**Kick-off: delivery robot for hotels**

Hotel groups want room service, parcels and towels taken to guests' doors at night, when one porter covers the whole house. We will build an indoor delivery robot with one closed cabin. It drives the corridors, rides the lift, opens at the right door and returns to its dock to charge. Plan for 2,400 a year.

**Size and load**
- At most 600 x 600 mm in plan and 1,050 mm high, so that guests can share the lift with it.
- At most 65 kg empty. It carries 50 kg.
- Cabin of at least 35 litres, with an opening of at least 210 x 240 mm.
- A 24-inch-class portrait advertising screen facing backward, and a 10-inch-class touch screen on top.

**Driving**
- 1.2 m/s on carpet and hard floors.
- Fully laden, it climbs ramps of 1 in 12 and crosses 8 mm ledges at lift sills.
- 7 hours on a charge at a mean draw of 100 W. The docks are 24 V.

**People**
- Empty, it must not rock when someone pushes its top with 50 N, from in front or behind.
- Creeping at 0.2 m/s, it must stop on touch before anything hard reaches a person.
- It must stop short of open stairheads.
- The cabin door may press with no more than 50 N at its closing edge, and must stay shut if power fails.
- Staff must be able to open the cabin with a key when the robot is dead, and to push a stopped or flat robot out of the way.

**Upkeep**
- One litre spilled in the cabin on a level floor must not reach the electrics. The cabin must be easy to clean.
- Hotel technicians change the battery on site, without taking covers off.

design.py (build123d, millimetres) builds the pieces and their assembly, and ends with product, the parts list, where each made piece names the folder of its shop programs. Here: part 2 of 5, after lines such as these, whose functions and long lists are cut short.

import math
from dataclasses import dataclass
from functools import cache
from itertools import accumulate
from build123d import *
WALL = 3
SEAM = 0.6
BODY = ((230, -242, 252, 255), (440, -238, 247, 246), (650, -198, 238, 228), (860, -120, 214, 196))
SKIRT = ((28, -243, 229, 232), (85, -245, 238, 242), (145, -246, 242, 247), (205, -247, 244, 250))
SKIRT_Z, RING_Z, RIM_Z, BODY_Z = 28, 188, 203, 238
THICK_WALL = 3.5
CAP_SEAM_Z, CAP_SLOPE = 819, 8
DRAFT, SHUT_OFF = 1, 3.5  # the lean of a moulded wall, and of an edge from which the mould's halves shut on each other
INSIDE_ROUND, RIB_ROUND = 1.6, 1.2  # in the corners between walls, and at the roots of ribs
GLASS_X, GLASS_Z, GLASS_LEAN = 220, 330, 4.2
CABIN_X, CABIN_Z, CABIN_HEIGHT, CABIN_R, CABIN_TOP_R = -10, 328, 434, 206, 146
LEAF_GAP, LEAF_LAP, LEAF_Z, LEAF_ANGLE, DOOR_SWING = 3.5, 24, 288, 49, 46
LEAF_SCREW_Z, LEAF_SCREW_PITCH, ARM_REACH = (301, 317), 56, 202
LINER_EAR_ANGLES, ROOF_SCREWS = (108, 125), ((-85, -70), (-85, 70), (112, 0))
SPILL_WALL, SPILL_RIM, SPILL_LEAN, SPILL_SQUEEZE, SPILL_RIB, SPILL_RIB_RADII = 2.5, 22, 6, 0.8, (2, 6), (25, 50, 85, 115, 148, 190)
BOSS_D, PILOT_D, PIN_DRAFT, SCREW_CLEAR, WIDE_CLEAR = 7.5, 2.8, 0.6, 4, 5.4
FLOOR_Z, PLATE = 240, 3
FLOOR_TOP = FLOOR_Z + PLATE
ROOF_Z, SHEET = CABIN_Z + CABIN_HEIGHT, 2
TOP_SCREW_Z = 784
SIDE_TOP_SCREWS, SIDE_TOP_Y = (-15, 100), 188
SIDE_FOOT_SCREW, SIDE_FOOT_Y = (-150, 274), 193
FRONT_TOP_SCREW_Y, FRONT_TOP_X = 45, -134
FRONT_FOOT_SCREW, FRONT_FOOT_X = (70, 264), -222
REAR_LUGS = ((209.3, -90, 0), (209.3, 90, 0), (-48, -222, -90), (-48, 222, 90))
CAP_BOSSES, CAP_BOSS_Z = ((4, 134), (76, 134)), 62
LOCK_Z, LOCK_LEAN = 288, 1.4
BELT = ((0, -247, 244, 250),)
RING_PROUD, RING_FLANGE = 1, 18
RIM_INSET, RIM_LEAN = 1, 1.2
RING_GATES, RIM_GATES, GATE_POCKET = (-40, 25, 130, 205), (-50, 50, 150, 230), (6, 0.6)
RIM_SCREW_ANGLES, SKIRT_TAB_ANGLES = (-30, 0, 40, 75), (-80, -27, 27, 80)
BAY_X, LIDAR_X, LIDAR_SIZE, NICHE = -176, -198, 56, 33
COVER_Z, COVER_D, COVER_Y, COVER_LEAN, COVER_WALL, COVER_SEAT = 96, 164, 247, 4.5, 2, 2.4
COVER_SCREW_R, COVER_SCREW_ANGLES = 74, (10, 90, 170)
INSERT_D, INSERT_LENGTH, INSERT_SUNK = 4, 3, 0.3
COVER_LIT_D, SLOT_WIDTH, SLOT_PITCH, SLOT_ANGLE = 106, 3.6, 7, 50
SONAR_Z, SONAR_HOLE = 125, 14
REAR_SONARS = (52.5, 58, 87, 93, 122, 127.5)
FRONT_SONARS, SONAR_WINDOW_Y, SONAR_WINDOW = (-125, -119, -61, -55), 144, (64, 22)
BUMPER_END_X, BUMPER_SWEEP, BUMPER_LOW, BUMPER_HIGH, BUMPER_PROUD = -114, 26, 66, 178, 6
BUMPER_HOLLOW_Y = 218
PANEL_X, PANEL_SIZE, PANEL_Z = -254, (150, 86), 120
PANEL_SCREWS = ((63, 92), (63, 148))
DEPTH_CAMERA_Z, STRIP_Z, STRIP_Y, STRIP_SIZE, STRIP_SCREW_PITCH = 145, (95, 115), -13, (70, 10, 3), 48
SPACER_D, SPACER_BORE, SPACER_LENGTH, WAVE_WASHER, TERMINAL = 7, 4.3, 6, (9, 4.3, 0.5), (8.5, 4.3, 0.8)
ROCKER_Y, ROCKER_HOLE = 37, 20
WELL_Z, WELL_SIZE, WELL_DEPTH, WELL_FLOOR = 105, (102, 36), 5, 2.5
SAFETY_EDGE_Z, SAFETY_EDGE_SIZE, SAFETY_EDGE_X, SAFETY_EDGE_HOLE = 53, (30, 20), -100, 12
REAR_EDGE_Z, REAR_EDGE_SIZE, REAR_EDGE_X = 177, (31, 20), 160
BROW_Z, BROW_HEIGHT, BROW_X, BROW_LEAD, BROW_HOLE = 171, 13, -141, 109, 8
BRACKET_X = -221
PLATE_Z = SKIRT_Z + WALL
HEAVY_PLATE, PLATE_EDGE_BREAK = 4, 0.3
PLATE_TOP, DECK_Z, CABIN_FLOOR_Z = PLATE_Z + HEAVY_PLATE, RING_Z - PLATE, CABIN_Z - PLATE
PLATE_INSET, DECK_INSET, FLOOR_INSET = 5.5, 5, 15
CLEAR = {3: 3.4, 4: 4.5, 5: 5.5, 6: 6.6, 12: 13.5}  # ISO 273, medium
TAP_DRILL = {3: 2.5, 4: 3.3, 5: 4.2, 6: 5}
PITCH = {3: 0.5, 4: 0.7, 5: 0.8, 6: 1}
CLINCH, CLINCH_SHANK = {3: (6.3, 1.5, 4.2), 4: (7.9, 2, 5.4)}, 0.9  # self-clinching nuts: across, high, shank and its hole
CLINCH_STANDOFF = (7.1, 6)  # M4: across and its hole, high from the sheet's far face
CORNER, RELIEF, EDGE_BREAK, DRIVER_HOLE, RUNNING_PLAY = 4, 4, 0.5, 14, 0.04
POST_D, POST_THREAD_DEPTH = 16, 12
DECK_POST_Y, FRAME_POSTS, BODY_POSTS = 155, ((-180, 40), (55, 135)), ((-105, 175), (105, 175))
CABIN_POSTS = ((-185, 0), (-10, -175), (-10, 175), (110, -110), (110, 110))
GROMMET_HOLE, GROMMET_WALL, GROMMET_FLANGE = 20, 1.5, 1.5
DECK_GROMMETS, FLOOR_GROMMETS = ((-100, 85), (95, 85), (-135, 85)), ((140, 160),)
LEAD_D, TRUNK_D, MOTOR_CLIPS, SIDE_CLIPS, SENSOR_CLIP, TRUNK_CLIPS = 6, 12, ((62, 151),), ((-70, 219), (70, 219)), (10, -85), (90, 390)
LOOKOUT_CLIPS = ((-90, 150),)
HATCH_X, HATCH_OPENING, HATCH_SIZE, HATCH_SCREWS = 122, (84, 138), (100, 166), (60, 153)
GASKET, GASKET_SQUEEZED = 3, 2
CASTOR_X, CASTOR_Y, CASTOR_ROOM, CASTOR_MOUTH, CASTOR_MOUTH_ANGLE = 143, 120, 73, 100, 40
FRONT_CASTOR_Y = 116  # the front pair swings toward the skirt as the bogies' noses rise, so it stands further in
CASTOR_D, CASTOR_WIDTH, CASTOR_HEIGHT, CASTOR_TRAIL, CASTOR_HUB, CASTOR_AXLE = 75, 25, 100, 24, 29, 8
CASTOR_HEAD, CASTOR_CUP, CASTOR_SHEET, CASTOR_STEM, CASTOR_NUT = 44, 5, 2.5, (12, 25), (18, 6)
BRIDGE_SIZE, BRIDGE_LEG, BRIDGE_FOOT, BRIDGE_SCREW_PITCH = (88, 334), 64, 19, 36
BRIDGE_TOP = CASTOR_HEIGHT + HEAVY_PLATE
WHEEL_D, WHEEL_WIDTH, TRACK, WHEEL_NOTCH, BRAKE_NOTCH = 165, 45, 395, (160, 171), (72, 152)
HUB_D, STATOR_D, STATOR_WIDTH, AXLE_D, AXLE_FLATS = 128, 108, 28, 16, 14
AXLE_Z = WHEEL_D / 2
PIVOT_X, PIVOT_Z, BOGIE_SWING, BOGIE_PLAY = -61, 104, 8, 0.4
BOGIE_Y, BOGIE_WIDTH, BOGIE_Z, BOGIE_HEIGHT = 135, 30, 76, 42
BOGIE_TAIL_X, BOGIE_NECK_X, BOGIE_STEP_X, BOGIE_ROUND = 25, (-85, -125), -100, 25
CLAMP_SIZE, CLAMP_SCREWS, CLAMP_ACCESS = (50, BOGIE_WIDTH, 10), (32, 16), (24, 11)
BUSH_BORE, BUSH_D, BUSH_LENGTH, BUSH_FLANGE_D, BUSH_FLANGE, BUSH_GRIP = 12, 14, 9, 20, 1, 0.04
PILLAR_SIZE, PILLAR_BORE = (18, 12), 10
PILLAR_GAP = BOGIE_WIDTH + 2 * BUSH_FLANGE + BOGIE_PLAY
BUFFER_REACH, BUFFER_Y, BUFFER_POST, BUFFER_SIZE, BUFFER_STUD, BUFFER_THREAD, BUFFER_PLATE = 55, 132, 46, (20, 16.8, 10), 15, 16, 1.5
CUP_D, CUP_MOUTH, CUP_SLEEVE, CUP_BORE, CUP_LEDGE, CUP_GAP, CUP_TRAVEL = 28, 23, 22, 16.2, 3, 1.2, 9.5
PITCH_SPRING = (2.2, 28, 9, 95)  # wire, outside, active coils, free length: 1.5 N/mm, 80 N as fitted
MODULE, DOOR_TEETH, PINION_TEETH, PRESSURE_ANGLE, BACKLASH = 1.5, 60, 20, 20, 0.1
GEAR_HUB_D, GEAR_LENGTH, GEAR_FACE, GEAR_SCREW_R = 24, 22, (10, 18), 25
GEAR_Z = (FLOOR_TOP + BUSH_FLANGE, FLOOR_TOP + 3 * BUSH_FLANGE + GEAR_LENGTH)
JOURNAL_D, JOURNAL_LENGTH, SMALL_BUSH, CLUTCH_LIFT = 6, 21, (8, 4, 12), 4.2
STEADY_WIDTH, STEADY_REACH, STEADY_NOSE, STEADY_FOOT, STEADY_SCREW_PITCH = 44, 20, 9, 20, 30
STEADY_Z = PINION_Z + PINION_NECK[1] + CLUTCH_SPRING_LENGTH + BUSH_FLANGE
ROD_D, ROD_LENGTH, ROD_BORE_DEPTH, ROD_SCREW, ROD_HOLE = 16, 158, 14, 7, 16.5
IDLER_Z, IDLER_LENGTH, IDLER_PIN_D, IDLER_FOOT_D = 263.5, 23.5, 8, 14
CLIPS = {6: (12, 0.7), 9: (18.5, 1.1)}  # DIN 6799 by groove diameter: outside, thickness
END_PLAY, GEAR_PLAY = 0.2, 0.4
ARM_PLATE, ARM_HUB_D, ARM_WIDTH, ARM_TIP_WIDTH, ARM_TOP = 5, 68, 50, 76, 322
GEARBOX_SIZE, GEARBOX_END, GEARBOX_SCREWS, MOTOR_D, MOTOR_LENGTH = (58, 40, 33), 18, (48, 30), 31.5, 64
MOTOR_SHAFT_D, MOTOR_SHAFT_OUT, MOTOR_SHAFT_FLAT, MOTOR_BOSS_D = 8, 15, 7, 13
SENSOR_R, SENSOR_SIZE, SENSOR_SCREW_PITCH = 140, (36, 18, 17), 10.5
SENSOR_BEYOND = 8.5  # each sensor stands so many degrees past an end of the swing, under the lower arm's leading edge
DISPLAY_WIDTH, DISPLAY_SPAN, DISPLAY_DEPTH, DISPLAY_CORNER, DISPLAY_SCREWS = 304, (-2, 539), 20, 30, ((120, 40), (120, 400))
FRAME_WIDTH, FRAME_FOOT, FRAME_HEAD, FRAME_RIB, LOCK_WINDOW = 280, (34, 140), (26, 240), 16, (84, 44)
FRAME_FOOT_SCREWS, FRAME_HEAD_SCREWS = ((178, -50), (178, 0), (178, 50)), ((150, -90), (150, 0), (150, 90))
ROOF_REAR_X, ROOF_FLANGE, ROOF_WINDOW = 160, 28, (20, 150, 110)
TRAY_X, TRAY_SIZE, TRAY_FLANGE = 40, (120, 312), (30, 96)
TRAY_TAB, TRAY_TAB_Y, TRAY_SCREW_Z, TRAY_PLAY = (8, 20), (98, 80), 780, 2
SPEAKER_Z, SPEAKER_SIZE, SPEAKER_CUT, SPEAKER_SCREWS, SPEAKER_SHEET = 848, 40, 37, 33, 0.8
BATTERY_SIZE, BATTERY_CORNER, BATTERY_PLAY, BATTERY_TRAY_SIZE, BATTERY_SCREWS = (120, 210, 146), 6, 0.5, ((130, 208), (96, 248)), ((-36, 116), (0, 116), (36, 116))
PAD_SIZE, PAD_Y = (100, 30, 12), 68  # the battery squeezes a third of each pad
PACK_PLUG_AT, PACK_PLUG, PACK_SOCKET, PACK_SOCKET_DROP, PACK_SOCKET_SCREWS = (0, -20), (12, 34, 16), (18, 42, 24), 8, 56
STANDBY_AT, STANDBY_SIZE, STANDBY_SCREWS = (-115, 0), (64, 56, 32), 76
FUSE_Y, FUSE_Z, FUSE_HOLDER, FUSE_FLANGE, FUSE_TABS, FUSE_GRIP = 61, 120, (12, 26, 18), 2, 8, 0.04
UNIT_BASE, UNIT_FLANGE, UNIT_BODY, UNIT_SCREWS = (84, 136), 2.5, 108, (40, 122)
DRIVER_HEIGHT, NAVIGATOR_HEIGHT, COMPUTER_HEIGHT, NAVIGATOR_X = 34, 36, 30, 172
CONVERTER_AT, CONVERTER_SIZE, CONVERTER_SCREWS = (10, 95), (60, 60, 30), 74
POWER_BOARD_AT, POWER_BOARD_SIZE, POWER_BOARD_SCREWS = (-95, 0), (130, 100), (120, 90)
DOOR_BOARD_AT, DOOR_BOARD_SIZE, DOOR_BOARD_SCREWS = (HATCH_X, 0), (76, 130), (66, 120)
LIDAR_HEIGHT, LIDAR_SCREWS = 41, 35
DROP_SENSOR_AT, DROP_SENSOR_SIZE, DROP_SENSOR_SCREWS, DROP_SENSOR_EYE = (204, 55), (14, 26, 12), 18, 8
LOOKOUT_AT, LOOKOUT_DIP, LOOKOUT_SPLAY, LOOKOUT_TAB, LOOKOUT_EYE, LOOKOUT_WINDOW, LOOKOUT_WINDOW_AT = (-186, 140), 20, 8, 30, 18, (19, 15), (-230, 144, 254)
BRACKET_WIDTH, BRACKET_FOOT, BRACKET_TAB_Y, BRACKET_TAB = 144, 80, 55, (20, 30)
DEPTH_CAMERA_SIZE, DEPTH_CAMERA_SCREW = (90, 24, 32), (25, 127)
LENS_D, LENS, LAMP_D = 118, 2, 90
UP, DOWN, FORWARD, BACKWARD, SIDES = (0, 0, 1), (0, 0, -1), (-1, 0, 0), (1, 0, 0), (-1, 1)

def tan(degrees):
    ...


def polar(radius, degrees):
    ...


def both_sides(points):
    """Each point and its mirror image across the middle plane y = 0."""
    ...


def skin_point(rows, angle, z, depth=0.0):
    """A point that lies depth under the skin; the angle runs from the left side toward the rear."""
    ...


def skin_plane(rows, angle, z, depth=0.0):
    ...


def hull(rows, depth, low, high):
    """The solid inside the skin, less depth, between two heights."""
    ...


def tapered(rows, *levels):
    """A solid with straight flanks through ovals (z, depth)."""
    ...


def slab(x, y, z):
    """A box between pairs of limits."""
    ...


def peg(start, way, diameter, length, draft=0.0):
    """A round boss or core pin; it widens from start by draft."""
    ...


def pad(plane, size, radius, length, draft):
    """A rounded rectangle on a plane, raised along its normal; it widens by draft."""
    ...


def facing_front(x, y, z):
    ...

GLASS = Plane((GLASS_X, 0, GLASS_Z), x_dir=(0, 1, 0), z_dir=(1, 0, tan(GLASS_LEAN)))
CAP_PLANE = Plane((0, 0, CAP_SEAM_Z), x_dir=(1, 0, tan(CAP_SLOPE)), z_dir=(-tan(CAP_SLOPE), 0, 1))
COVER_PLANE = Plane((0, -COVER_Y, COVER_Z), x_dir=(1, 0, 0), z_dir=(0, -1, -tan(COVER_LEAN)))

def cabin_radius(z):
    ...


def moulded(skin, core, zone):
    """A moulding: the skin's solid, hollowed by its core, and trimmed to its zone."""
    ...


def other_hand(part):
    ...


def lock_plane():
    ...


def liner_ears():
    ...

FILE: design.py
def spill_bowl(wall):
    """The cabin tray's outside, or its inside a wall further in."""
    rim, floor = cabin_radius(CABIN_Z + SPILL_RIM) - THICK_WALL + SPILL_SQUEEZE - wall, SPILL_RIB[1] + wall
    with BuildPart() as bowl:
        with BuildSketch(Plane.XZ) as section:
            Polygon((0, floor), (rim - (SPILL_RIM - floor) * tan(SPILL_LEAN), floor), (rim, SPILL_RIM), (0, SPILL_RIM), align=None)
            fillet(section.vertices().group_by(Axis.Y)[0].sort_by(Axis.X)[-1], 2 * SPILL_WALL - wall)
        revolve(axis=Axis.Z)
    return bowl.part


def make_cabin_tray():
    """A soft tray that holds spills, and folds to come out through the doorway. Its rim seals on the liner all round; its ribs keep it over the screws and the hatch."""
    (width, height), lean = SPILL_RIB, SPILL_RIB[1] * tan(2 * DRAFT)
    with BuildPart() as tray:
        with BuildSketch(Plane.XZ):
            with Locations(*((radius, 0) for radius in SPILL_RIB_RADII)):
                Polygon((lean - width / 2, 0), (width / 2 - lean, 0), (width / 2, height), (-width / 2, height), align=None)
        revolve(axis=Axis.Z)
        add(pad(Plane((HATCH_X - CABIN_X, 0, 0)), [side + 8 for side in HATCH_SIZE], 2 * CORNER, height, -2 * DRAFT), mode=Mode.SUBTRACT)
        add(spill_bowl(0))
        add(spill_bowl(SPILL_WALL), mode=Mode.SUBTRACT)
    return tray.part


# ---------------------------------------------------------------- Base covers

def skirt_spots(angles, z, depth):
    return both_sides([tuple(round(v) for v in skin_point(SKIRT, angle, z, depth))[:2] for angle in angles])


SKIRT_SCREWS, RIM_SCREWS = skirt_spots(SKIRT_TAB_ANGLES, SKIRT_Z, 13), skirt_spots(RIM_SCREW_ANGLES, RIM_Z, 13)


def cover_planes(side):
    """A wheel cover's face, and the same at each of its screws; side -1 is the left."""
    spots = [COVER_PLANE.origin, *(COVER_PLANE.from_local_coords(polar(COVER_SCREW_R, a)) for a in COVER_SCREW_ANGLES)]
    return [Plane((p.X, -side * p.Y, p.Z), z_dir=(0, side, -tan(COVER_LEAN))) for p in spots]


def sonar_seats(angles, proud):
    return [skin_plane(SKIRT, angle, SONAR_Z, -proud) for angle in angles]


def skirt_holes():
    """The drilled holes, as (plane outside the wall, diameter, depth)."""
    holes = [(seat.offset(1), SONAR_HOLE, 7) for seat in sonar_seats(REAR_SONARS, 0)]
    holes += [(skin_plane(SKIRT, angle, z, -1), SAFETY_EDGE_HOLE, 10) for angle, z in ((-90, SAFETY_EDGE_Z), (-BROW_LEAD, BROW_Z), (90, SAFETY_EDGE_Z), (90, REAR_EDGE_Z))]
    return holes + [(at, INSERT_D, 18) for side in (-1, 1) for at in cover_planes(side)[1:]]


def insert_seats():
    """Where the wheel covers' screws meet their inserts in the skirt."""
    outside = hull(SKIRT, 0, SKIRT_Z, RING_Z + 2)
    screws = [at for side in (-1, 1) for at in cover_planes(side)[1:]]
    return [at.offset(-INSERT_SUNK - min((hit - at.origin).length for hit, _ in outside.find_intersection_points(Axis(at.origin, at.z_dir)))) for at in screws]


def skirt_windows():
    """Openings behind the front panel, behind the bumper's sonars, which leave them straight ahead, and behind both wheel covers."""
    front = pad(facing_front(-225, 0, PANEL_Z), (PANEL_SIZE[0] - 8, PANEL_SIZE[1] - 8), 8, 120, DRAFT)
    sonars = [pad(facing_front(-180, side * SONAR_WINDOW_Y, SONAR_Z), SONAR_WINDOW, 8, 160, DRAFT) for side in SIDES]
    return [front, *sonars, *(peg((0, side * 220, COVER_Z), (0, side, 0), 100, 120, DRAFT) for side in SIDES)]


@cache
def skirt_forms():
    tabs = [peg((x, y, PLATE_Z), (0, 0, -1), 28, 10, 3 * DRAFT) for x, y in SKIRT_SCREWS]
    core = hull(SKIRT, THICK_WALL, SKIRT_Z - 1, RING_Z + 4).cut(*tabs).fuse(*(peg((x, y, SKIRT_Z - 1), (0, 0, 1), WIDE_CLEAR, 6) for x, y in SKIRT_SCREWS))
    return hull(SKIRT, 0, SKIRT_Z, RING_Z + 2), core, slab((-320, 320), (-320, 320), (-30, RING_Z))


def make_skirt():
    with BuildPart() as skirt:
        add(moulded(*skirt_forms()))
        add([*skirt_windows(), *(peg(at.origin, -at.z_dir, d, depth) for at, d, depth in skirt_holes())], mode=Mode.SUBTRACT)
    return skirt.part


def gate_spots(angles):
    return [skin_point(BELT, angle, RIM_Z, RING_FLANGE / 2) for angle in angles]


def gate_pockets(angles, way):
    """Room in the ring for the stubs of the rim's gates, and in the rim for the ring's."""
    return [peg(spot + Vector(0, 0, way * GATE_POCKET[1]), (0, 0, -way), GATE_POCKET[0], 2, 20) for spot in gate_spots(angles)]


@cache
def ring_forms():
    skin = tapered(BELT, (RING_Z - 1, -RING_PROUD - 0.3), (RIM_Z, -RING_PROUD + 0.3)).cut(tapered(BELT, (RIM_Z - WALL - 1, RING_FLANGE + 0.3), (RIM_Z + 1, RING_FLANGE)), *gate_pockets(RIM_GATES, -1))
    core = tapered(BELT, (RING_Z - 2, WALL - RING_PROUD - 0.3), (RIM_Z - WALL, WALL - RING_PROUD + 0.2))
    core = core.fillet(INSIDE_ROUND, core.faces().sort_by(Axis.Z)[-1].edges())
    core = core.cut(*(peg((x, y, RING_Z), (0, 0, 1), BOSS_D + 2.5, 20, DRAFT) for x, y in RIM_SCREWS))
    return skin, core.fuse(*(peg((x, y, RIM_Z), (0, 0, -1), WIDE_CLEAR, RIM_Z - RING_Z + 1, PIN_DRAFT) for x, y in RIM_SCREWS)), slab((-320, 320), (-320, 320), (RING_Z, 260))


def make_red_ring():
    return moulded(*ring_forms())


def lidar_bay(more, low, draft):
    """The open front of the rim, with a niche behind the lidar."""
    wide = pad(Plane((BAY_X - 100, 0, low)), (200 + 2 * more, 700), 5, 50, draft)
    return wide.fuse(pad(Plane((LIDAR_X - 10, 0, low)), (2 * (NICHE + more) + 20, 2 * (NICHE + more)), 10 + more, 50, draft))


@cache
def rim_forms():
    top, floor = BODY_Z - SEAM, RIM_Z + WALL
    inside = tapered(BELT, (floor, RIM_INSET + 3.4), (top + 1, RIM_INSET + RIM_LEAN + 1.8)).cut(lidar_bay(WALL, floor - 1, -DRAFT))
    inside, bay = (room.fillet(INSIDE_ROUND, room.faces().sort_by(Axis.Z)[0].edges()) for room in (inside, lidar_bay(0, floor, DRAFT)))
    opening = tapered(BELT, (RIM_Z - 1, RING_FLANGE + 2.3), (floor + 1, RING_FLANGE + 2)).cut(lidar_bay(6, RIM_Z - 2, -DRAFT))
    holes = [peg((x, y, RIM_Z - 1), (0, 0, 1), WIDE_CLEAR, WALL + 2) for x, y in RIM_SCREWS] + [pad(Plane((LIDAR_X, 0, RIM_Z - 1)), (LIDAR_SIZE + 3,) * 2, 8, WALL + 2, 3 * DRAFT)]
    skin = tapered(BELT, (RIM_Z, RIM_INSET), (top, RIM_INSET + RIM_LEAN)).cut(inside, bay).cut(opening, *holes)
    return skin, Compound(gate_pockets(RING_GATES, 1)), slab((-320, 320), (-320, 320), (RIM_Z, 300))


def make_black_rim():
    skin, pockets, _ = rim_forms()
    with BuildPart() as rim:
        add(skin)
        add(pockets, mode=Mode.SUBTRACT)
    return rim.part


def cover_dish(rim, sunk):
    with BuildPart() as dish:
        with BuildSketch(Plane.XZ):
            Polygon((0, -24), (rim + 1, -24), (rim, -2.2 - sunk), (rim - 1.5, -1 - sunk), (COVER_SCREW_R - 7, -1 - sunk), (COVER_LIT_D / 2 + 7, 1 - sunk), (0, 1 - sunk), align=None)
        revolve(axis=Axis.Z)
    return dish.part


@cache
def wheel_cover_forms():
    """Built on its own face: z points out of the robot."""
    spots = [polar(COVER_SCREW_R, a) for a in COVER_SCREW_ANGLES]
    with BuildSketch(Plane.XY.offset(-3)) as slots:
        for k in range(-7, 8):
            off = k * SLOT_PITCH
            length = 2 * math.sqrt((COVER_LIT_D / 2) ** 2 - off ** 2)
            with Locations(polar(off, SLOT_ANGLE + 90)):
                SlotOverall(length, SLOT_WIDTH, rotation=SLOT_ANGLE)
    cuts = [Solid.extrude(face, (0, 0, 6)) for face in slots.sketch.faces()] + [peg((x, y, -COVER_SEAT), (0, 0, 1), 6.2, 5, 3 * DRAFT) for x, y in spots]
    skirt = COVER_PLANE.to_local_coords(hull(SKIRT, -0.05, 15, 200))
    core = cover_dish(COVER_D / 2 - COVER_WALL, COVER_WALL).cut(*(peg((x, y, -20), (0, 0, 1), 7.4, 20, 3 * DRAFT) for x, y in spots))
    core = core.fuse(skirt).fuse(*(peg((x, y, -16), (0, 0, 1), 3.2, 16 - COVER_SEAT) for x, y in spots))
    zone = pad(Plane((0, SKIRT_Z + 1 - COVER_Z + 100, -20)), (240, 200), 5, 70, DRAFT)
    return cover_dish(COVER_D / 2, 0).cut(*cuts), core, zone


@cache
def make_left_wheel_cover():
    return moulded(*wheel_cover_forms())


def make_right_wheel_cover():
    with BuildPart() as cover:
        add(make_left_wheel_cover().mirror(Plane.YZ))
    return cover.part


def panel_seats():
    return [Vector(BRACKET_X, y, z) for _, y, z in both_sides([(0, y, z) for y, z in PANEL_SCREWS])]


def strip_screws():
    return [(STRIP_Y + way * STRIP_SCREW_PITCH / 2, z) for z in STRIP_Z for way in (-1, 1)]


WELL_X = PANEL_X + WELL_DEPTH  # the charging strips and the main switch lie in a well


def brow_lead():
    """Where the upper safety edge's lead passes the skirt."""
    return skin_point(SKIRT, -BROW_LEAD, BROW_Z)


@cache
def bumper_forms():
    face = Plane((PANEL_X, 0, PANEL_Z), x_dir=(0, 1, 0), z_dir=(1, 0, 0))
    cuts = [pad(facing_front(PANEL_X + 5, 0, DEPTH_CAMERA_Z), (92, 26), 10, 10, 3 * DRAFT)]
    cuts += [pad(facing_front(WELL_X, 0, WELL_Z), WELL_SIZE, 4, 10, 6), peg((WELL_X + 5, ROCKER_Y, WELL_Z), FORWARD, ROCKER_HOLE, 6)]
    cuts += [peg((WELL_X + 5, STRIP_Y, z), FORWARD, SPACER_D + 0.6, 6) for z in STRIP_Z]
    cuts += [peg((WELL_X + 5, y, z), FORWARD, 3.4, 6) for y, z in strip_screws()] + [peg(seat - Vector(WALL, 0, 0), FORWARD, 8.6, 40, DRAFT) for seat in panel_seats()]
    cuts.append(peg(brow_lead() + Vector(6, 0, 0), FORWARD, BROW_HOLE, 20, DRAFT))
    skin = hull(SKIRT, -BUMPER_PROUD, 50, 195).fuse(pad(face, PANEL_SIZE, 12, 30, 6)).cut(*cuts)
    middle, height = (BUMPER_LOW + BUMPER_HIGH) / 2, BUMPER_HIGH - BUMPER_LOW
    hollow = hull(SKIRT, WALL - BUMPER_PROUD, 45, 200) & pad(Plane((-280, 0, middle), x_dir=(0, 1, 0), z_dir=(1, 0, 0)), (2 * BUMPER_HOLLOW_Y, height - 5), 30, 170, DRAFT / 2)
    core = hull(SKIRT, -0.1, 40, 205).fuse(hollow).fuse(pad(face.offset(WALL), [v - 5.4 for v in PANEL_SIZE], 9.3, 26, 6))
    core = core.cut(pad(facing_front(WELL_X + WELL_FLOOR, 0, WELL_Z), [side + 4.6 for side in WELL_SIZE], 6.3, 12, 6))
    core = core.cut(*(peg(seat, (-1, 0, 0), 13, 40, DRAFT) for seat in panel_seats())).fuse(*(peg(seat + Vector(1, 0, 0), (-1, 0, 0), 4.5, WALL + 1) for seat in panel_seats()))
    with BuildPart() as zone:
        with BuildSketch(Plane.XZ) as outline:
            more = 200 * tan(DRAFT / 2)
            Polygon((BUMPER_END_X - 200, BUMPER_LOW - more), (BUMPER_END_X - BUMPER_SWEEP, BUMPER_LOW), (BUMPER_END_X, BUMPER_HIGH), (BUMPER_END_X - 200, BUMPER_HIGH + more), align=None)
            fillet(outline.vertices().sort_by(Axis.X)[-2:], 25)
        extrude(amount=300, both=True)
    return skin, core, zone.part


def bumper_holes():
    return [(seat.offset(1), SONAR_HOLE, 7) for seat in sonar_seats(FRONT_SONARS, BUMPER_PROUD)]


def make_bumper():
    with BuildPart() as bumper:
        add(moulded(*bumper_forms()))
        add([peg(at.origin, -at.z_dir, d, depth) for at, d, depth in bumper_holes()], mode=Mode.SUBTRACT)
    return bumper.part


# ---------------------------------------------------------------- Sheet metal

@dataclass
class Panel:
    """A flat part of a sheet-metal piece: its sketch, its tapped holes by thread, the folds that leave it,
    its clinch nuts as (thread, 1 on top or -1 underneath, places), and its drilled and its reamed holes by diameter."""
    face: Sketch
    taps: dict = None
    folds: tuple = ()
    nuts: tuple = ()
    drilled: dict = None
    reamed: dict = None


@dataclass
class Fold:
    """A bend with an inside radius of one thickness. It starts at a place on its panel; a positive angle folds up."""
    at: tuple
    heading: float
    width: float
    angle: float
    panel: Panel

    def start(self):
        return Location(self.at, self.heading)

    def centre(self, thickness):
        return 2 * thickness if self.angle > 0 else -thickness


def folded(panel, thickness, place=Location()):
    """Each panel of a piece, and where it lies once folded."""
    yield panel, place
    for fold in panel.folds:
        turn = Pos(0, 0, fold.centre(thickness)) * Rot(0, -fold.angle, 0) * Pos(0, 0, -fold.centre(thickness))
        yield from folded(fold.panel, thickness, place * fold.start() * turn)


def jig_holes(blank, thickness):
    """(kind, diameter, place on the upper face) of each hole that is made after bending."""
    holes = []
    for panel, place in folded(blank, thickness):
        sets = [*(("tap", *taps) for taps in (panel.taps or {}).items()), *(("ream", *bores) for bores in (panel.reamed or {}).items()),
                *(("drill", *bores) for bores in (panel.drilled or {}).items()), *(("drill", CLINCH[thread][2], spots) for thread, _, spots in panel.nuts)]
        holes += [(kind, d, Plane(place * Pos(*spot, thickness))) for kind, d, spots in sets for spot in spots]
    return holes


def clinch_nuts(seat, blank, thickness, thread=4):
    """The places of a piece's clinch nuts of one thread."""
    return [seat * place * Location((*spot, thickness * (side > 0)), (90 - 90 * side, 0, 0))
            for panel, place in folded(blank, thickness) for size, side, spots in panel.nuts if size == thread for spot in spots]


def sheet_metal(blank, thickness):
    with BuildPart() as piece:
        for panel, place in folded(blank, thickness):
            extrude(place * panel.face, amount=thickness, dir=Plane(place).z_dir)
            for fold in panel.folds:
                start = Plane(place * fold.start())
                with BuildSketch(Plane(start.origin, start.y_dir, start.x_dir)):
                    Rectangle(fold.width, thickness, align=(Align.CENTER, Align.MIN))
                revolve(axis=Axis(start.origin + start.z_dir * fold.centre(thickness), start.y_dir * (-1 if fold.angle > 0 else 1)), revolution_arc=abs(fold.angle))
        for _, diameter, hole in jig_holes(blank, thickness):
            add(peg(hole.origin, -hole.z_dir, diameter, thickness), mode=Mode.SUBTRACT)
    return piece.part


def flange(length, width, holes=(), hole_d=0, corner=CORNER):
    """A flange's sketch, from the end of its bend along x."""
    with BuildSketch() as face:
        Rectangle(length, width, align=(Align.MIN, Align.CENTER))
        if corner:
            fillet(face.vertices().group_by(Axis.X)[-1], corner)
        if holes:
            with Locations(*holes):
                Circle(hole_d / 2, mode=Mode.SUBTRACT)
    return face.sketch


def pierced(face, *holes):
    """A sketch with round holes, each set given as (diameter, places)."""
    with BuildSketch() as sketch:
        add(face)
        for diameter, spots in holes:
            with Locations(*spots):
                Circle(diameter / 2, mode=Mode.SUBTRACT)
    return sketch.sketch


def oval_plate(rows, z, inset):
    """The skin's section less an inset, in sixteen arcs."""
    points = [tuple(skin_point(rows, -90 + 11.25 * k, z, inset))[:2] for k in range(32)]
    with BuildSketch() as plate:
        with BuildLine():
            for k in range(0, 32, 2):
                ThreePointArc(points[k], points[k + 1], points[(k + 2) % 32])
        make_face()
    return plate.sketch


def grid(pitch, centre=(0, 0)):
    """The four corners of a hole pattern."""
    return [(centre[0] + u * pitch[0] / 2, centre[1] + v * pitch[1] / 2) for u in (-1, 1) for v in (-1, 1)]


CASTORS = both_sides([(-CASTOR_X, FRONT_CASTOR_Y), (CASTOR_X, CASTOR_Y)])
DECK_POSTS, DROP_SENSORS = both_sides([(CASTOR_X, DECK_POST_Y)]), grid([2 * v for v in DROP_SENSOR_AT])
PILLARS = [(PIVOT_X, side * (BOGIE_Y + way * (PILLAR_GAP + PILLAR_SIZE[1]) / 2)) for side in (-1, 1) for way in (-1, 1)]
BUFFERS = [(PIVOT_X + way * BUFFER_REACH, side * BUFFER_Y) for side in (-1, 1) for way in (-1, 1)]
BRIDGE_SCREWS = grid((BRIDGE_SIZE[0] + 2 * HEAVY_PLATE + BRIDGE_FOOT, BRIDGE_SCREW_PITCH), (CASTOR_X, 0))
DROP_SCREWS = [(x, y + way * DROP_SENSOR_SCREWS / 2) for x, y in DROP_SENSORS for way in (-1, 1)]
NAVIGATOR_SCREWS = grid(UNIT_SCREWS, (NAVIGATOR_X, 0))
BRACKET_SCREWS = both_sides([(BRACKET_X + 2 * SHEET + BRACKET_TAB[0] / 2, BRACKET_TAB_Y)])
CONVERTER_SPOTS = [(CONVERTER_AT[0] + way * CONVERTER_SCREWS / 2, CONVERTER_AT[1]) for way in (-1, 1)]
STANDBY_SPOTS = [(STANDBY_AT[0] + way * STANDBY_SCREWS / 2, STANDBY_AT[1]) for way in SIDES]
PACK_SOCKET_SPOTS = [(PACK_PLUG_AT[0], PACK_PLUG_AT[1] + way * PACK_SOCKET_SCREWS / 2) for way in SIDES]
CLAMP_SPOTS = [spot for side in SIDES for spot in grid(CLAMP_SCREWS, (0, side * BOGIE_Y))]


def bottom_plate_blank():
    """The battery goes in through its middle. A driver reaches the body's four screws past the castors, and the axles' clamp screws through slots."""
    with BuildSketch() as plate:
        add(oval_plate(SKIRT, PLATE_Z, PLATE_INSET))
        RectangleRounded(*(side + 2 * BATTERY_PLAY for side in BATTERY_SIZE[:2]), BATTERY_CORNER, mode=Mode.SUBTRACT)
        for length, start in (WHEEL_NOTCH, BRAKE_NOTCH):
            with Locations(*both_sides([(0, start + 50)])):
                RectangleRounded(length, 100, 2 * CORNER, mode=Mode.SUBTRACT)
        with Locations(*CLAMP_SPOTS):
            SlotOverall(*CLAMP_ACCESS, mode=Mode.SUBTRACT)
        for x, y in grid((2 * CASTOR_X, 2 * CASTOR_Y)):
            with Locations(Location((x, y), math.degrees(math.atan2(math.copysign(tan(CASTOR_MOUTH_ANGLE), y), math.copysign(1, x))))):
                Circle(CASTOR_ROOM, mode=Mode.SUBTRACT)
                Rectangle(120, CASTOR_MOUTH, align=(Align.MIN, Align.CENTER), mode=Mode.SUBTRACT)
        with Locations(*both_sides([(-CASTOR_X, (FRONT_CASTOR_Y + CASTOR_Y) / 2)])):
            SlotCenterToCenter(CASTOR_Y - FRONT_CASTOR_Y, 2 * CASTOR_ROOM, rotation=90, mode=Mode.SUBTRACT)
    face = pierced(plate.sketch, (CLEAR[6], PILLARS + both_sides(FRAME_POSTS)), (DROP_SENSOR_EYE + 1, DROP_SENSORS))
    return Panel(face, {3: DROP_SCREWS, 4: SKIRT_SCREWS + BRIDGE_SCREWS + STANDBY_SPOTS + both_sides(BATTERY_SCREWS)})


def make_bottom_plate():
    return sheet_metal(bottom_plate_blank(), HEAVY_PLATE)


def castor_bridge_blank():
    start = BRIDGE_SIZE[0] / 2 - 2 * HEAVY_PLATE
    with BuildSketch() as top:
        RectangleRounded(*BRIDGE_SIZE, 2 * CORNER)
        Rectangle(BRIDGE_SIZE[0], BRIDGE_LEG + 2 * RELIEF, mode=Mode.SUBTRACT)
        Rectangle(2 * (start - HEAVY_PLATE), BRIDGE_LEG + 2 * RELIEF)
        Rectangle(2 * start, BRIDGE_LEG)
    foot = Panel(flange(BRIDGE_FOOT, BRIDGE_LEG, both_sides([(BRIDGE_FOOT / 2, BRIDGE_SCREW_PITCH / 2)]), CLEAR[4]))
    drop = CASTOR_HEIGHT - PLATE_TOP - 3 * HEAVY_PLATE
    leg = Panel(flange(drop, BRIDGE_LEG, corner=0), folds=[Fold((drop, 0), 0, BRIDGE_LEG, 90, foot)])
    face = pierced(top.sketch, (CLEAR[12], both_sides([(0, CASTOR_Y)])), (CLEAR[6], both_sides([(0, DECK_POST_Y)])))
    return Panel(face, {4: grid(UNIT_SCREWS)}, [Fold((way * start, 0), 90 - 90 * way, BRIDGE_LEG, -90, leg) for way in (1, -1)])


def make_castor_bridge():
    return sheet_metal(castor_bridge_blank(), HEAVY_PLATE)


def battery_tray_blank():
    with BuildSketch() as tray:
        for size in BATTERY_TRAY_SIZE:
            RectangleRounded(*size, 2 * CORNER)
        with Locations(*CLAMP_SPOTS):
            SlotOverall(*CLAMP_ACCESS, mode=Mode.SUBTRACT)
    return Panel(pierced(tray.sketch, (CLEAR[4], both_sides(BATTERY_SCREWS))))


def make_battery_tray():
    return sheet_metal(battery_tray_blank(), PLATE)

def deck_blank():
    holes = ((CLEAR[6], PILLARS + BUFFERS + DECK_POSTS + both_sides(FRAME_POSTS + BODY_POSTS)), (CLEAR[4], BRACKET_SCREWS), (CLEAR[3], grid((LIDAR_SCREWS,) * 2, (LIDAR_X, 0))),
             (GROMMET_HOLE, both_sides(DECK_GROMMETS)))
    with BuildSketch() as deck:
        add(oval_plate(SKIRT, DECK_Z, DECK_INSET))
        with Locations(PACK_PLUG_AT):
            RectangleRounded(PACK_SOCKET[0] + 1, PACK_SOCKET[1] + 1, 2, mode=Mode.SUBTRACT)
    return Panel(pierced(deck.sketch, *holes), {3: grid(POWER_BOARD_SCREWS, POWER_BOARD_AT) + PACK_SOCKET_SPOTS},
                 nuts=[(4, -1, RIM_SCREWS + CONVERTER_SPOTS + NAVIGATOR_SCREWS), (4, 1, both_sides(MOTOR_CLIPS + SIDE_CLIPS))])


def make_deck():
    return sheet_metal(deck_blank(), PLATE)


def front_bracket_blank():
    """Drawn as seen from behind, at the heights that it has in the robot."""
    start = DECK_Z - 2 * SHEET
    with BuildSketch() as face:
        with Locations((0, BRACKET_FOOT)):
            RectangleRounded(BRACKET_WIDTH, start - RELIEF - BRACKET_FOOT, 2, align=(Align.CENTER, Align.MIN))
        with Locations((-BRACKET_TAB_Y, start), (BRACKET_TAB_Y, start)):
            Rectangle(BRACKET_TAB[1], 2 * RELIEF, align=(Align.CENTER, Align.MAX))
        with Locations((0, WELL_Z)):
            RectangleRounded(100, 30, 2 * CORNER, mode=Mode.SUBTRACT)
        with Locations((-FUSE_Y, FUSE_Z), (FUSE_Y, FUSE_Z)):
            RectangleRounded(FUSE_HOLDER[0] + 0.4, FUSE_HOLDER[1] + 0.4, 1, mode=Mode.SUBTRACT)
    tab = Panel(flange(*BRACKET_TAB), nuts=[(4, 1, [(BRACKET_TAB[0] / 2, 0)])])
    screws = [(way * DEPTH_CAMERA_SCREW[0], DEPTH_CAMERA_SCREW[1]) for way in (-1, 1)] + [(seat.Y, seat.Z) for seat in panel_seats()]
    folds = [Fold((way * BRACKET_TAB_Y, start), 90, BRACKET_TAB[1], 90, tab) for way in (-1, 1)]
    return Panel(pierced(face.sketch, (GROMMET_HOLE, [(0, DEPTH_CAMERA_Z)])), folds=folds, nuts=[(4, 1, screws)])


def make_front_bracket():
    return sheet_metal(front_bracket_blank(), SHEET)


GEAR_CENTRES = MODULE * (DOOR_TEETH + PINION_TEETH) / 2
IDLER_BEARING = 2 * math.degrees(math.asin(MODULE * PINION_TEETH / 2 / GEAR_CENTRES))
PINION_X, IDLER_X, IDLER_Y = CABIN_X + GEAR_CENTRES, CABIN_X + polar(GEAR_CENTRES, IDLER_BEARING)[0], polar(GEAR_CENTRES, IDLER_BEARING)[1]
MOTOR_SCREWS = grid(GEARBOX_SCREWS[::-1], (PINION_X, GEARBOX_END - GEARBOX_SIZE[0] / 2))
STEADY_X = PINION_X + STEADY_REACH + 2 * PLATE
STEADY_SCREWS = both_sides([(STEADY_X + STEADY_FOOT / 2, STEADY_SCREW_PITCH / 2)])
SENSORS = [Location((CABIN_X, 0, FLOOR_TOP), (0, 0, LEAF_ANGLE / 2 + swing)) * Pos(-SENSOR_R, 0) for swing in (-SENSOR_BEYOND, DOOR_SWING + SENSOR_BEYOND)]
SENSOR_SCREWS = [tuple((sensor * Pos(SENSOR_SIZE[0] / 4, way * SENSOR_SCREW_PITCH / 2)).position)[:2] for sensor in SENSORS for way in (-1, 1)]


def lookout_folds():
    """Two tabs that lean forward; a drop sensor looks through each."""
    eye = [(LOOKOUT_EYE, 0)]
    tab = Panel(flange(LOOKOUT_TAB, LOOKOUT_TAB, eye, DROP_SENSOR_EYE + 1), {3: both_sides([(LOOKOUT_EYE, DROP_SENSOR_SCREWS / 2)])})
    return [Fold((LOOKOUT_AT[0], side * LOOKOUT_AT[1]), 180 - side * LOOKOUT_SPLAY, LOOKOUT_TAB, 90 - LOOKOUT_DIP, tab) for side in SIDES]


def body_floor_blank():
    width, foot = 20, FLOOR_Z + 2 * PLATE
    side_hole, front_hole = SIDE_FOOT_SCREW[1] - foot, FRONT_FOOT_SCREW[1] - foot
    side_tab = Panel(flange(side_hole + 8, width, [(side_hole, 0)], SCREW_CLEAR))
    front_tab = Panel(flange(front_hole + 8, width), nuts=[(4, 1, [(front_hole, 0)])])
    folds = [Fold((SIDE_FOOT_SCREW[0], side * (SIDE_FOOT_Y - 2 * PLATE)), 90 * side, width, 90, side_tab) for side in (-1, 1)]
    folds += [Fold((FRONT_FOOT_X + 2 * PLATE, side * FRONT_FOOT_SCREW[0]), 180, width, 90, front_tab) for side in (-1, 1)]
    folds += lookout_folds()
    with BuildSketch() as floor:
        add(oval_plate(BODY, FLOOR_Z, FLOOR_INSET))
        for fold in folds:
            with Locations(fold.start() * Pos(-10, 0)):
                Rectangle(50, fold.width + 2 * RELIEF, align=(Align.MIN, Align.CENTER), mode=Mode.SUBTRACT)
                Rectangle(10, fold.width, align=(Align.MIN, Align.CENTER))
    holes = ((CLEAR[6], [*both_sides(BODY_POSTS), *CABIN_POSTS]), (6.1, [(CABIN_X, 0)]), (5.1, [(IDLER_X, IDLER_Y)]), (MOTOR_BOSS_D + 1, [(PINION_X, 0)]),
             (CLEAR[4], MOTOR_SCREWS), (GROMMET_HOLE, both_sides(FLOOR_GROMMETS)))
    taps = {3: grid(DOOR_BOARD_SCREWS, DOOR_BOARD_AT) + SENSOR_SCREWS}
    return Panel(pierced(floor.sketch, *holes), taps, folds, [(4, -1, [*(lug[:2] for lug in REAR_LUGS), *FRAME_FOOT_SCREWS, *STEADY_SCREWS, SENSOR_CLIP, *both_sides(LOOKOUT_CLIPS)])])


def make_body_floor():
    return sheet_metal(body_floor_blank(), PLATE)


HATCH_SPOTS = grid(HATCH_SCREWS, (HATCH_X, 0))


def cabin_floor_blank():
    with BuildSketch() as floor:
        with Locations((CABIN_X, 0)):
            Circle(CABIN_R)
        with Locations(*liner_ears()):
            Circle(11)
        with Locations((HATCH_X, 0)):
            RectangleRounded(*HATCH_OPENING, CORNER, mode=Mode.SUBTRACT)
    return Panel(pierced(floor.sketch, (CLEAR[6], [*CABIN_POSTS, (CABIN_X, 0)])), {3: HATCH_SPOTS}, nuts=[(4, -1, liner_ears())])


def make_cabin_floor():
    return sheet_metal(cabin_floor_blank(), PLATE)


def service_hatch_blank():
    """It covers the door board, and lifts out through the doorway."""
    with BuildSketch() as hatch:
        RectangleRounded(*HATCH_SIZE, 2 * CORNER)
    return Panel(pierced(hatch.sketch, (CLEAR[3], grid(HATCH_SCREWS))))


def make_service_hatch():
    return sheet_metal(service_hatch_blank(), SHEET)


def make_hatch_gasket():
    """At its free height; the hatch squeezes it."""
    with BuildPart() as gasket:
        with BuildSketch():
            add(service_hatch_blank().face)
            RectangleRounded(*HATCH_OPENING, CORNER, mode=Mode.SUBTRACT)
        extrude(amount=GASKET)
    return gasket.part


def pinion_bracket_blank():
    """It carries the pinion's upper end and the release rod's front end, and is set to the pinion in its wide holes. Drawn from the foot's bend."""
    rise, reach = STEADY_Z - FLOOR_TOP - 3 * PLATE, STEADY_REACH - PLATE
    rod_z = LOCK_Z - (lock_plane().origin.X - STEADY_X + 1.5 * PLATE) * tan(LOCK_LEAN)
    lip = Panel(flange(reach + STEADY_NOSE, STEADY_WIDTH, corner=2 * CORNER), reamed={SMALL_BUSH[0]: [(reach, 0)]})
    leg = Panel(flange(rise, STEADY_WIDTH, corner=0), folds=[Fold((rise, 0), 0, STEADY_WIDTH, -90, lip)], drilled={ROD_HOLE: [(rod_z - FLOOR_TOP - 2 * PLATE, 0)]})
    foot = flange(STEADY_FOOT, STEADY_WIDTH, both_sides([(STEADY_FOOT / 2, STEADY_SCREW_PITCH / 2)]), WIDE_CLEAR)
    return Panel(foot, folds=[Fold((0, 0), 180, STEADY_WIDTH, 90, leg)])


def make_pinion_bracket():
    return sheet_metal(pinion_bracket_blank(), PLATE)


def meshed(turn, teeth, toward, other_teeth):
    """How far a wheel is turned whose teeth lie in the gaps of one that is turned by turn and sees it at the angle toward."""
    return toward + 180 + 180 / other_teeth - (turn - toward) * teeth / other_teeth


PINION_TURN = meshed(LEAF_ANGLE / 2, DOOR_TEETH, 0, PINION_TEETH) % (360 / PINION_TEETH) - 90
IDLER_TURN = meshed(PINION_TURN, PINION_TEETH, 90 + IDLER_BEARING / 2, PINION_TEETH)
UPPER_GEAR_LEAD = (meshed(IDLER_TURN, PINION_TEETH, 180 + IDLER_BEARING, DOOR_TEETH) + LEAF_ANGLE / 2) % (360 / DOOR_TEETH)


def gear_screws(lead=0.0):
    return [polar(GEAR_SCREW_R, lead + 120 * k) for k in range(3)]


def door_arm_blank(z, lead):
    """An arm that lies at the height z on a gear which is turned against it by lead."""
    start, foot = ARM_REACH - 2 * ARM_PLATE, z + 2 * ARM_PLATE
    with BuildSketch() as arm:
        half = [(0, ARM_WIDTH / 2), (50 - start, ARM_WIDTH / 2), (10 - start, ARM_TIP_WIDTH / 2), (-start, ARM_TIP_WIDTH / 2)]
        Polygon(*half, *((x, -y) for x, y in half[::-1]), align=None)
        Circle(ARM_HUB_D / 2)
    tip = Panel(flange(ARM_TOP - foot, ARM_TIP_WIDTH), {4: both_sides([(height - foot, LEAF_SCREW_PITCH / 2) for height in LEAF_SCREW_Z])})
    return Panel(pierced(arm.sketch, (GEAR_HUB_D + 0.3, [(0, 0)]), (CLEAR[4], gear_screws(lead))), folds=[Fold((-start, 0), 180, ARM_TIP_WIDTH, 90, tip)])


def lower_arm_blank():
    return door_arm_blank(GEAR_Z[0] + GEAR_FACE[1], 0)


def upper_arm_blank():
    return door_arm_blank(GEAR_Z[1] + GEAR_FACE[1], UPPER_GEAR_LEAD)


def make_lower_arm():
    return sheet_metal(lower_arm_blank(), ARM_PLATE)


def make_upper_arm():
    return sheet_metal(upper_arm_blank(), ARM_PLATE)


DISPLAY_BACK = Plane(GLASS.offset(-DISPLAY_DEPTH).origin, x_dir=-GLASS.x_dir, z_dir=-GLASS.z_dir)
DISPLAY_HOLES = [(way * u, v) for u, v in DISPLAY_SCREWS for way in (-1, 1)]


def back_frame_blank():
    def ledge(z, angle, way):
        """Where the bend to a level flange at the height z starts on the frame, and the x at which that flange starts."""
        corner, setback = (z - DISPLAY_BACK.origin.Z) / DISPLAY_BACK.y_dir.Z, 2 * SHEET * tan(angle / 2)
        return corner - way * setback, DISPLAY_BACK.from_local_coords((0, corner)).X - setback

    (low, foot_x), (high, head_x), start = ledge(FLOOR_TOP, 90 + GLASS_LEAN, -1), ledge(ROOF_Z, 90 - GLASS_LEAN, 1), FRAME_WIDTH / 2 - 2 * SHEET
    shoulder = high - 2 * RELIEF
    with BuildSketch() as frame:
        half = [(FRAME_FOOT[1] / 2, low), (FRAME_FOOT[1] / 2, low + 10), (start, -10), (start, shoulder), (FRAME_HEAD[1] / 2, shoulder), (FRAME_HEAD[1] / 2, high)]
        Polygon(*half, *((-x, y) for x, y in half[::-1]), align=None)
        with Locations((0, 115), (0, 310)):
            RectangleRounded(170, 150, 20, mode=Mode.SUBTRACT)
        with Locations((0, LOCK_Z - GLASS_Z)):  # the release rod passes here, and beside it a crowfoot spanner for the lock's nut
            RectangleRounded(*LOCK_WINDOW, 20, mode=Mode.SUBTRACT)
    foot = Panel(flange(*FRAME_FOOT, [(foot_x - x, y) for x, y in FRAME_FOOT_SCREWS], CLEAR[4]))
    head = Panel(flange(*FRAME_HEAD), nuts=[(4, 1, [(head_x - x, y) for x, y in FRAME_HEAD_SCREWS])])
    clips = {1: [], -1: [(4, 1, [(FRAME_RIB / 2, shoulder / 2 - height) for height in TRUNK_CLIPS])]}
    folds = [Fold((way * start, shoulder / 2), 90 - 90 * way, shoulder, 90, Panel(flange(FRAME_RIB, shoulder), nuts=nuts)) for way, nuts in clips.items()]
    folds += [Fold((0, low), -90, FRAME_FOOT[1], 90 + GLASS_LEAN, foot), Fold((0, high), 90, FRAME_HEAD[1], 90 - GLASS_LEAN, head)]
    return Panel(pierced(frame.sketch, (CLEAR[4], DISPLAY_HOLES)), folds=folds)


def make_back_frame():
    return sheet_metal(back_frame_blank(), SHEET)


TRAY_TABS = [(way, TRAY_X + way * TRAY_SIZE[0] / 2, side * y) for way, y in zip((-1, 1), TRAY_TAB_Y) for side in (-1, 1)]


def tray_tab(z, nut):
    """A tab that stands up from a plate at the height z, with a nut or a hole for one of the head's screws."""
    hole = TRAY_SCREW_Z - z - 2 * SHEET
    size = hole + TRAY_TAB[0], TRAY_TAB[1]
    return Panel(flange(*size), nuts=[(4, 1, [(hole, 0)])]) if nut else Panel(flange(*size, [(hole, 0)], WIDE_CLEAR))


def roof_plate_blank():
    """The head's tray drops between four tabs with play. Two screws draw it to the front pair; two more, tight in the tray, reach into the rear pair as pegs."""
    tabs = [Fold((x + way * 4 * SHEET + TRAY_PLAY * (way > 0), y), 90 + 90 * way, TRAY_TAB[1], 90, tray_tab(ROOF_Z, False)) for way, x, y in TRAY_TABS]
    lap, hole = 15, TOP_SCREW_Z - ROOF_Z - 2 * SHEET
    front, side, (first, last) = FRONT_TOP_X + 2 * SHEET, SIDE_TOP_Y - 2 * SHEET, SIDE_TOP_SCREWS
    with BuildSketch() as roof:
        half = [(ROOF_REAR_X, FRAME_HEAD[1] / 2), (last + lap, FRAME_HEAD[1] / 2), (last + lap, side), (first - lap, side), (first - lap, side - 10),
                (front + 10, FRONT_TOP_SCREW_Y + lap), (front, FRONT_TOP_SCREW_Y + lap)]
        Polygon(*half, *((x, -y) for x, y in half[::-1]), align=None)
        with Locations((ROOF_WINDOW[0], 0)):
            RectangleRounded(*ROOF_WINDOW[1:], 12, mode=Mode.SUBTRACT)
        with Locations(*(tab.start() * Pos(-RELIEF, 0) for tab in tabs)):
            Rectangle(40, TRAY_TAB[1] + 2 * RELIEF, align=(Align.MIN, Align.CENTER), mode=Mode.SUBTRACT)
            Rectangle(RELIEF, TRAY_TAB[1], align=(Align.MIN, Align.CENTER))
    front_width, side_width = 2 * (FRONT_TOP_SCREW_Y + lap), last - first + 2 * lap
    front_wall = Panel(flange(ROOF_FLANGE, front_width), nuts=[(4, 1, both_sides([(hole, FRONT_TOP_SCREW_Y)]))])
    side_wall = Panel(flange(ROOF_FLANGE, side_width, both_sides([(hole, (last - first) / 2)]), SCREW_CLEAR))
    folds = [Fold((front, 0), 180, front_width, 90, front_wall), *(Fold(((first + last) / 2, way * side), 90 * way, side_width, 90, side_wall) for way in (-1, 1))]
    return Panel(pierced(roof.sketch, (CLEAR[4], FRAME_HEAD_SCREWS)), folds=tabs + folds, nuts=[(4, 1, ROOF_SCREWS)])


def make_roof_plate():
    return sheet_metal(roof_plate_blank(), SHEET)


TRAY_Z, COMPUTER_SPOTS = ROOF_Z + SHEET, grid(UNIT_SCREWS, (TRAY_X, 0))
TRAY_CREST = CAP_PLANE.from_local_coords(((CAP_BOSSES[0][0] + CAP_BOSSES[1][0]) / 2, 0, CAP_BOSS_Z - 2 * SHEET))


def head_tray_blank():
    """It hangs under the cap by two cheeks, which carry the loudspeakers."""
    foot, start = TRAY_Z + 2 * SHEET, TRAY_SIZE[1] / 2 - 2 * SHEET
    lip = Panel(flange(*TRAY_FLANGE, both_sides([(start - CAP_BOSSES[0][1], (CAP_BOSSES[1][0] - CAP_BOSSES[0][0]) / 2)]), SCREW_CLEAR))
    folds = [Fold((x, y), 90 - 90 * way, TRAY_TAB[1], 90, tray_tab(TRAY_Z, True)) for way, x, y in TRAY_TABS]
    for side in (-1, 1):
        crest = Fold((TRAY_CREST.Z - foot, side * (TRAY_X - TRAY_CREST.X)), side * CAP_SLOPE, TRAY_FLANGE[1], 90, lip)
        speaker = (SPEAKER_Z - foot, crest.at[1])
        with BuildSketch() as cheek:
            top = [tuple((crest.start() * Pos(back, way * TRAY_FLANGE[1] / 2)).position)[:2] for back, way in ((-10, -1), (0, -1), (0, 1), (-10, 1))]
            Polygon((0, -TRAY_SIZE[0] / 2), (10, -TRAY_SIZE[0] / 2), *top, (10, TRAY_SIZE[0] / 2), (0, TRAY_SIZE[0] / 2), align=None)
        wall = Panel(pierced(cheek.sketch, (SPEAKER_CUT, [speaker])), folds=[crest], nuts=[(3, 1, grid((SPEAKER_SCREWS,) * 2, speaker))])
        folds.append(Fold((TRAY_X, side * start), 90 * side, TRAY_SIZE[0], 90, wall))
    with BuildSketch() as base:
        with Locations((TRAY_X, 0)):
            Rectangle(TRAY_SIZE[0], 2 * start)
    bosses = [CAP_PLANE.from_local_coords((x, y, CAP_BOSS_Z)) for x, y in both_sides(CAP_BOSSES)]
    access = [(boss.X + (boss.Z - TRAY_Z) * tan(CAP_SLOPE), boss.Y) for boss in bosses]
    return Panel(pierced(base.sketch, (DRIVER_HOLE, access)), folds=folds, drilled={CLINCH_STANDOFF[0]: COMPUTER_SPOTS})


def make_head_tray():
    return sheet_metal(head_tray_blank(), SHEET)


def make_battery_pad():
    """At its free height; the battery squeezes it."""
    with BuildPart() as battery_pad:
        with BuildSketch():
            RectangleRounded(*PAD_SIZE[:2], CORNER)
        extrude(amount=PAD_SIZE[2])
    return battery_pad.part


def make_cover_lens():
    with BuildPart() as lens:
        with BuildSketch():
            Circle(LENS_D / 2)
        extrude(amount=LENS)
    return lens.part


# ---------------------------------------------------------------- Turned, milled and sawn pieces

BASE, HANGING = (Align.CENTER, Align.CENTER, Align.MIN), (Align.CENTER, Align.CENTER, Align.MAX)


def blind_thread(mouth, way, thread, depth):
    """A blind tapped hole: the thread, and the tap drill's hole four pitches deeper."""
    return [peg(mouth, way, thread, depth), peg(mouth, way, TAP_DRILL[thread], depth + 4 * PITCH[thread])]


def turned(outline, threads=()):
    """A piece turned from its outline (radius, z), with blind threads (z, way, thread, depth) in its ends."""
    with BuildPart() as piece:
        with BuildSketch(Plane.XZ):
            Polygon((0, outline[0][1]), *outline, (0, outline[-1][1]), align=None)
        revolve(axis=Axis.Z)
        for z, way, thread, depth in threads:
            add(blind_thread((0, 0, z), (0, 0, way), thread, depth), mode=Mode.SUBTRACT)
    return piece.part


def rod_outline(*steps):
    """The outline of a stepped rod, from (diameter, z at which it ends); both ends are chamfered."""
    starts = [0, *(end for _, end in steps)]
    points = [point for (d, end), start in zip(steps, starts) for point in ((d / 2, start), (d / 2, end))]
    (first, _), (last, length) = points[0], points[-1]
    return [(first - EDGE_BREAK, 0), (first, EDGE_BREAK), *points[1:-1], (last, length - EDGE_BREAK), (last - EDGE_BREAK, length)]


def tapped_rod(*steps, lower=POST_THREAD_DEPTH):
    return turned(rod_outline(*steps), [(0, 1, 6, lower), (steps[-1][1], -1, 6, POST_THREAD_DEPTH)])


def clip_groove(diameter, groove, z):
    """The steps of a rod up to the end of a DIN 6799 groove that starts at z."""
    return (diameter, z), (groove, z + CLIPS[groove][1] + 0.05)


FRAME_POST, DECK_POST, BODY_POST, CABIN_POST = DECK_Z - PLATE_TOP, DECK_Z - BRIDGE_TOP, FLOOR_Z - RING_Z, CABIN_FLOOR_Z - FLOOR_TOP
PIN_END = PILLAR_SIZE[1] - EDGE_BREAK
BOGIE_PIN_STEPS = ((PILLAR_BORE - RUNNING_PLAY, PIN_END), (BUSH_BORE - RUNNING_PLAY, PIN_END + PILLAR_GAP), (PILLAR_BORE - RUNNING_PLAY, 2 * PIN_END + PILLAR_GAP))
SPINDLE_CLIP_Z, IDLER_CLIP_Z = GEAR_Z[1] + GEAR_LENGTH + BUSH_FLANGE + GEAR_PLAY, IDLER_Z + IDLER_LENGTH + END_PLAY
SPINDLE_STEPS = (*clip_groove(BUSH_BORE - RUNNING_PLAY, 9, SPINDLE_CLIP_Z - FLOOR_TOP), (BUSH_BORE - RUNNING_PLAY, CABIN_POST))
IDLER_PIN_STEPS = ((IDLER_FOOT_D, IDLER_Z - FLOOR_TOP), *clip_groove(IDLER_PIN_D - 2 * RUNNING_PLAY, 6, IDLER_CLIP_Z - FLOOR_TOP), (IDLER_PIN_D - 2 * RUNNING_PLAY, IDLER_CLIP_Z + 3.8 - FLOOR_TOP))


def make_deck_post():
    return tapped_rod((POST_D, DECK_POST))


def make_body_post():
    return tapped_rod((POST_D, BODY_POST))


def make_cabin_post():
    return tapped_rod((POST_D, CABIN_POST))


def make_frame_post():
    return tapped_rod((POST_D, FRAME_POST))


def make_buffer_post():
    return tapped_rod((POST_D, BUFFER_POST), lower=BUFFER_THREAD)


CUP_Z = BOGIE_Z + BOGIE_HEIGHT + CUP_GAP
CUP_DEPTH, CUP_LENGTH = DECK_Z - BUFFER_POST - CUP_Z, DECK_Z - CUP_TRAVEL - CUP_Z
CUP_SEAT = CUP_DEPTH + CUP_LEDGE
PITCH_SPRING_LENGTH = DECK_Z - CUP_Z - CUP_SEAT


def make_spring_cup():
    """It slides on a front buffer's post. Its spring presses it onto the buffer's washer, and its rim stands just over the bogie."""
    with BuildPart() as cup:
        add(turned(rod_outline((CUP_D, CUP_SEAT), (CUP_SLEEVE, CUP_LENGTH))))
        Hole(CUP_BORE / 2)
        Cylinder(CUP_MOUTH / 2, CUP_DEPTH, align=BASE, mode=Mode.SUBTRACT)
        chamfer(bore_lead_ins(cup, CUP_BORE)[-1], EDGE_BREAK)
    return cup.part


def make_pitch_spring():
    wire, outside = PITCH_SPRING[:2]
    return ring(outside, outside - 2 * wire, PITCH_SPRING_LENGTH)


def make_bogie_pin():
    """Its shoulders hold it between two pillars, and set the bogie's end play."""
    return turned(rod_outline(*BOGIE_PIN_STEPS))


def make_door_spindle():
    return tapped_rod(*SPINDLE_STEPS)


def make_idler_pin():
    return turned(rod_outline(*IDLER_PIN_STEPS), [(0, 1, 5, 10)])


def make_bogie_pillar():
    with BuildPart() as pillar:
        Box(*PILLAR_SIZE, FRAME_POST, align=BASE)
        with Locations(Location((0, 0, PIVOT_Z - PLATE_TOP), (90, 0, 0))):
            Hole(PILLAR_BORE / 2)
        chamfer(bore_lead_ins(pillar, PILLAR_BORE), EDGE_BREAK / 2)
        for z, way in ((0, 1), (FRAME_POST, -1)):
            add(blind_thread((0, 0, z), (0, 0, way), 6, POST_THREAD_DEPTH), mode=Mode.SUBTRACT)
    return pillar.part


BOGIE_NOSE = (-CASTOR_X, BOGIE_Y - FRONT_CASTOR_Y)
BOGIE_NOSE_Z, AXLE_SLOT = CASTOR_HEIGHT - BOGIE_Z, (AXLE_D + 0.2, AXLE_Z + AXLE_FLATS / 2 - BOGIE_Z)


def bogie_outline():
    """The left bogie from above: its nose turns in to the castor."""
    half, (x, y), nose = BOGIE_WIDTH / 2, BOGIE_NOSE, CASTOR_HEAD / 2
    corners = {(BOGIE_TAIL_X, -half): CORNER, (BOGIE_TAIL_X, half): CORNER, (BOGIE_NECK_X[0], half): BOGIE_ROUND,
               (BOGIE_NECK_X[1], y + nose): BOGIE_ROUND, (x - nose, y + nose): nose, (x - nose, -half): BOGIE_ROUND}
    with BuildSketch() as outline:
        Polygon(*corners, align=None)
        for corner, radius in corners.items():
            fillet(outline.vertices().sort_by_distance(corner)[0], radius)
    return outline.sketch


def make_left_bogie():
    """It rests on the upper flat of the wheel's axle and on the castor's head."""
    with BuildPart() as bogie:
        extrude(bogie_outline(), amount=BOGIE_HEIGHT)
        with Locations((BOGIE_STEP_X, 0)):
            Box(CASTOR_X, 4 * BOGIE_WIDTH, BOGIE_NOSE_Z, align=(Align.MAX, Align.CENTER, Align.MIN), mode=Mode.SUBTRACT)
        Box(AXLE_SLOT[0], BOGIE_WIDTH, AXLE_SLOT[1], align=BASE, mode=Mode.SUBTRACT)
        with Locations(Location((PIVOT_X, 0, PIVOT_Z - BOGIE_Z), (90, 0, 0))):
            Hole(BUSH_D / 2)
        chamfer(bore_lead_ins(bogie, BUSH_D), EDGE_BREAK)
        with Locations(BOGIE_NOSE):
            Hole(CLEAR[12] / 2)
        for x, y in grid(CLAMP_SCREWS):
            add(blind_thread((x, y, 0), (0, 0, 1), 6, POST_THREAD_DEPTH), mode=Mode.SUBTRACT)
    return bogie.part


def make_right_bogie():
    return other_hand(make_left_bogie())


def make_axle_clamp():
    with BuildPart() as clamp:
        Box(*CLAMP_SIZE, align=BASE)
        with GridLocations(*CLAMP_SCREWS, 2, 2):
            Hole(CLEAR[6] / 2)
    return clamp.part


def make_charging_strip():
    """Two screws hold it to the bumper; the middle one clamps its lead, through metal only."""
    with BuildPart() as strip:
        Box(*STRIP_SIZE, align=BASE)
        with GridLocations(STRIP_SCREW_PITCH, 0, 2, 1):
            Hole(3 / 2)
        Hole(4 / 2)
    return strip.part
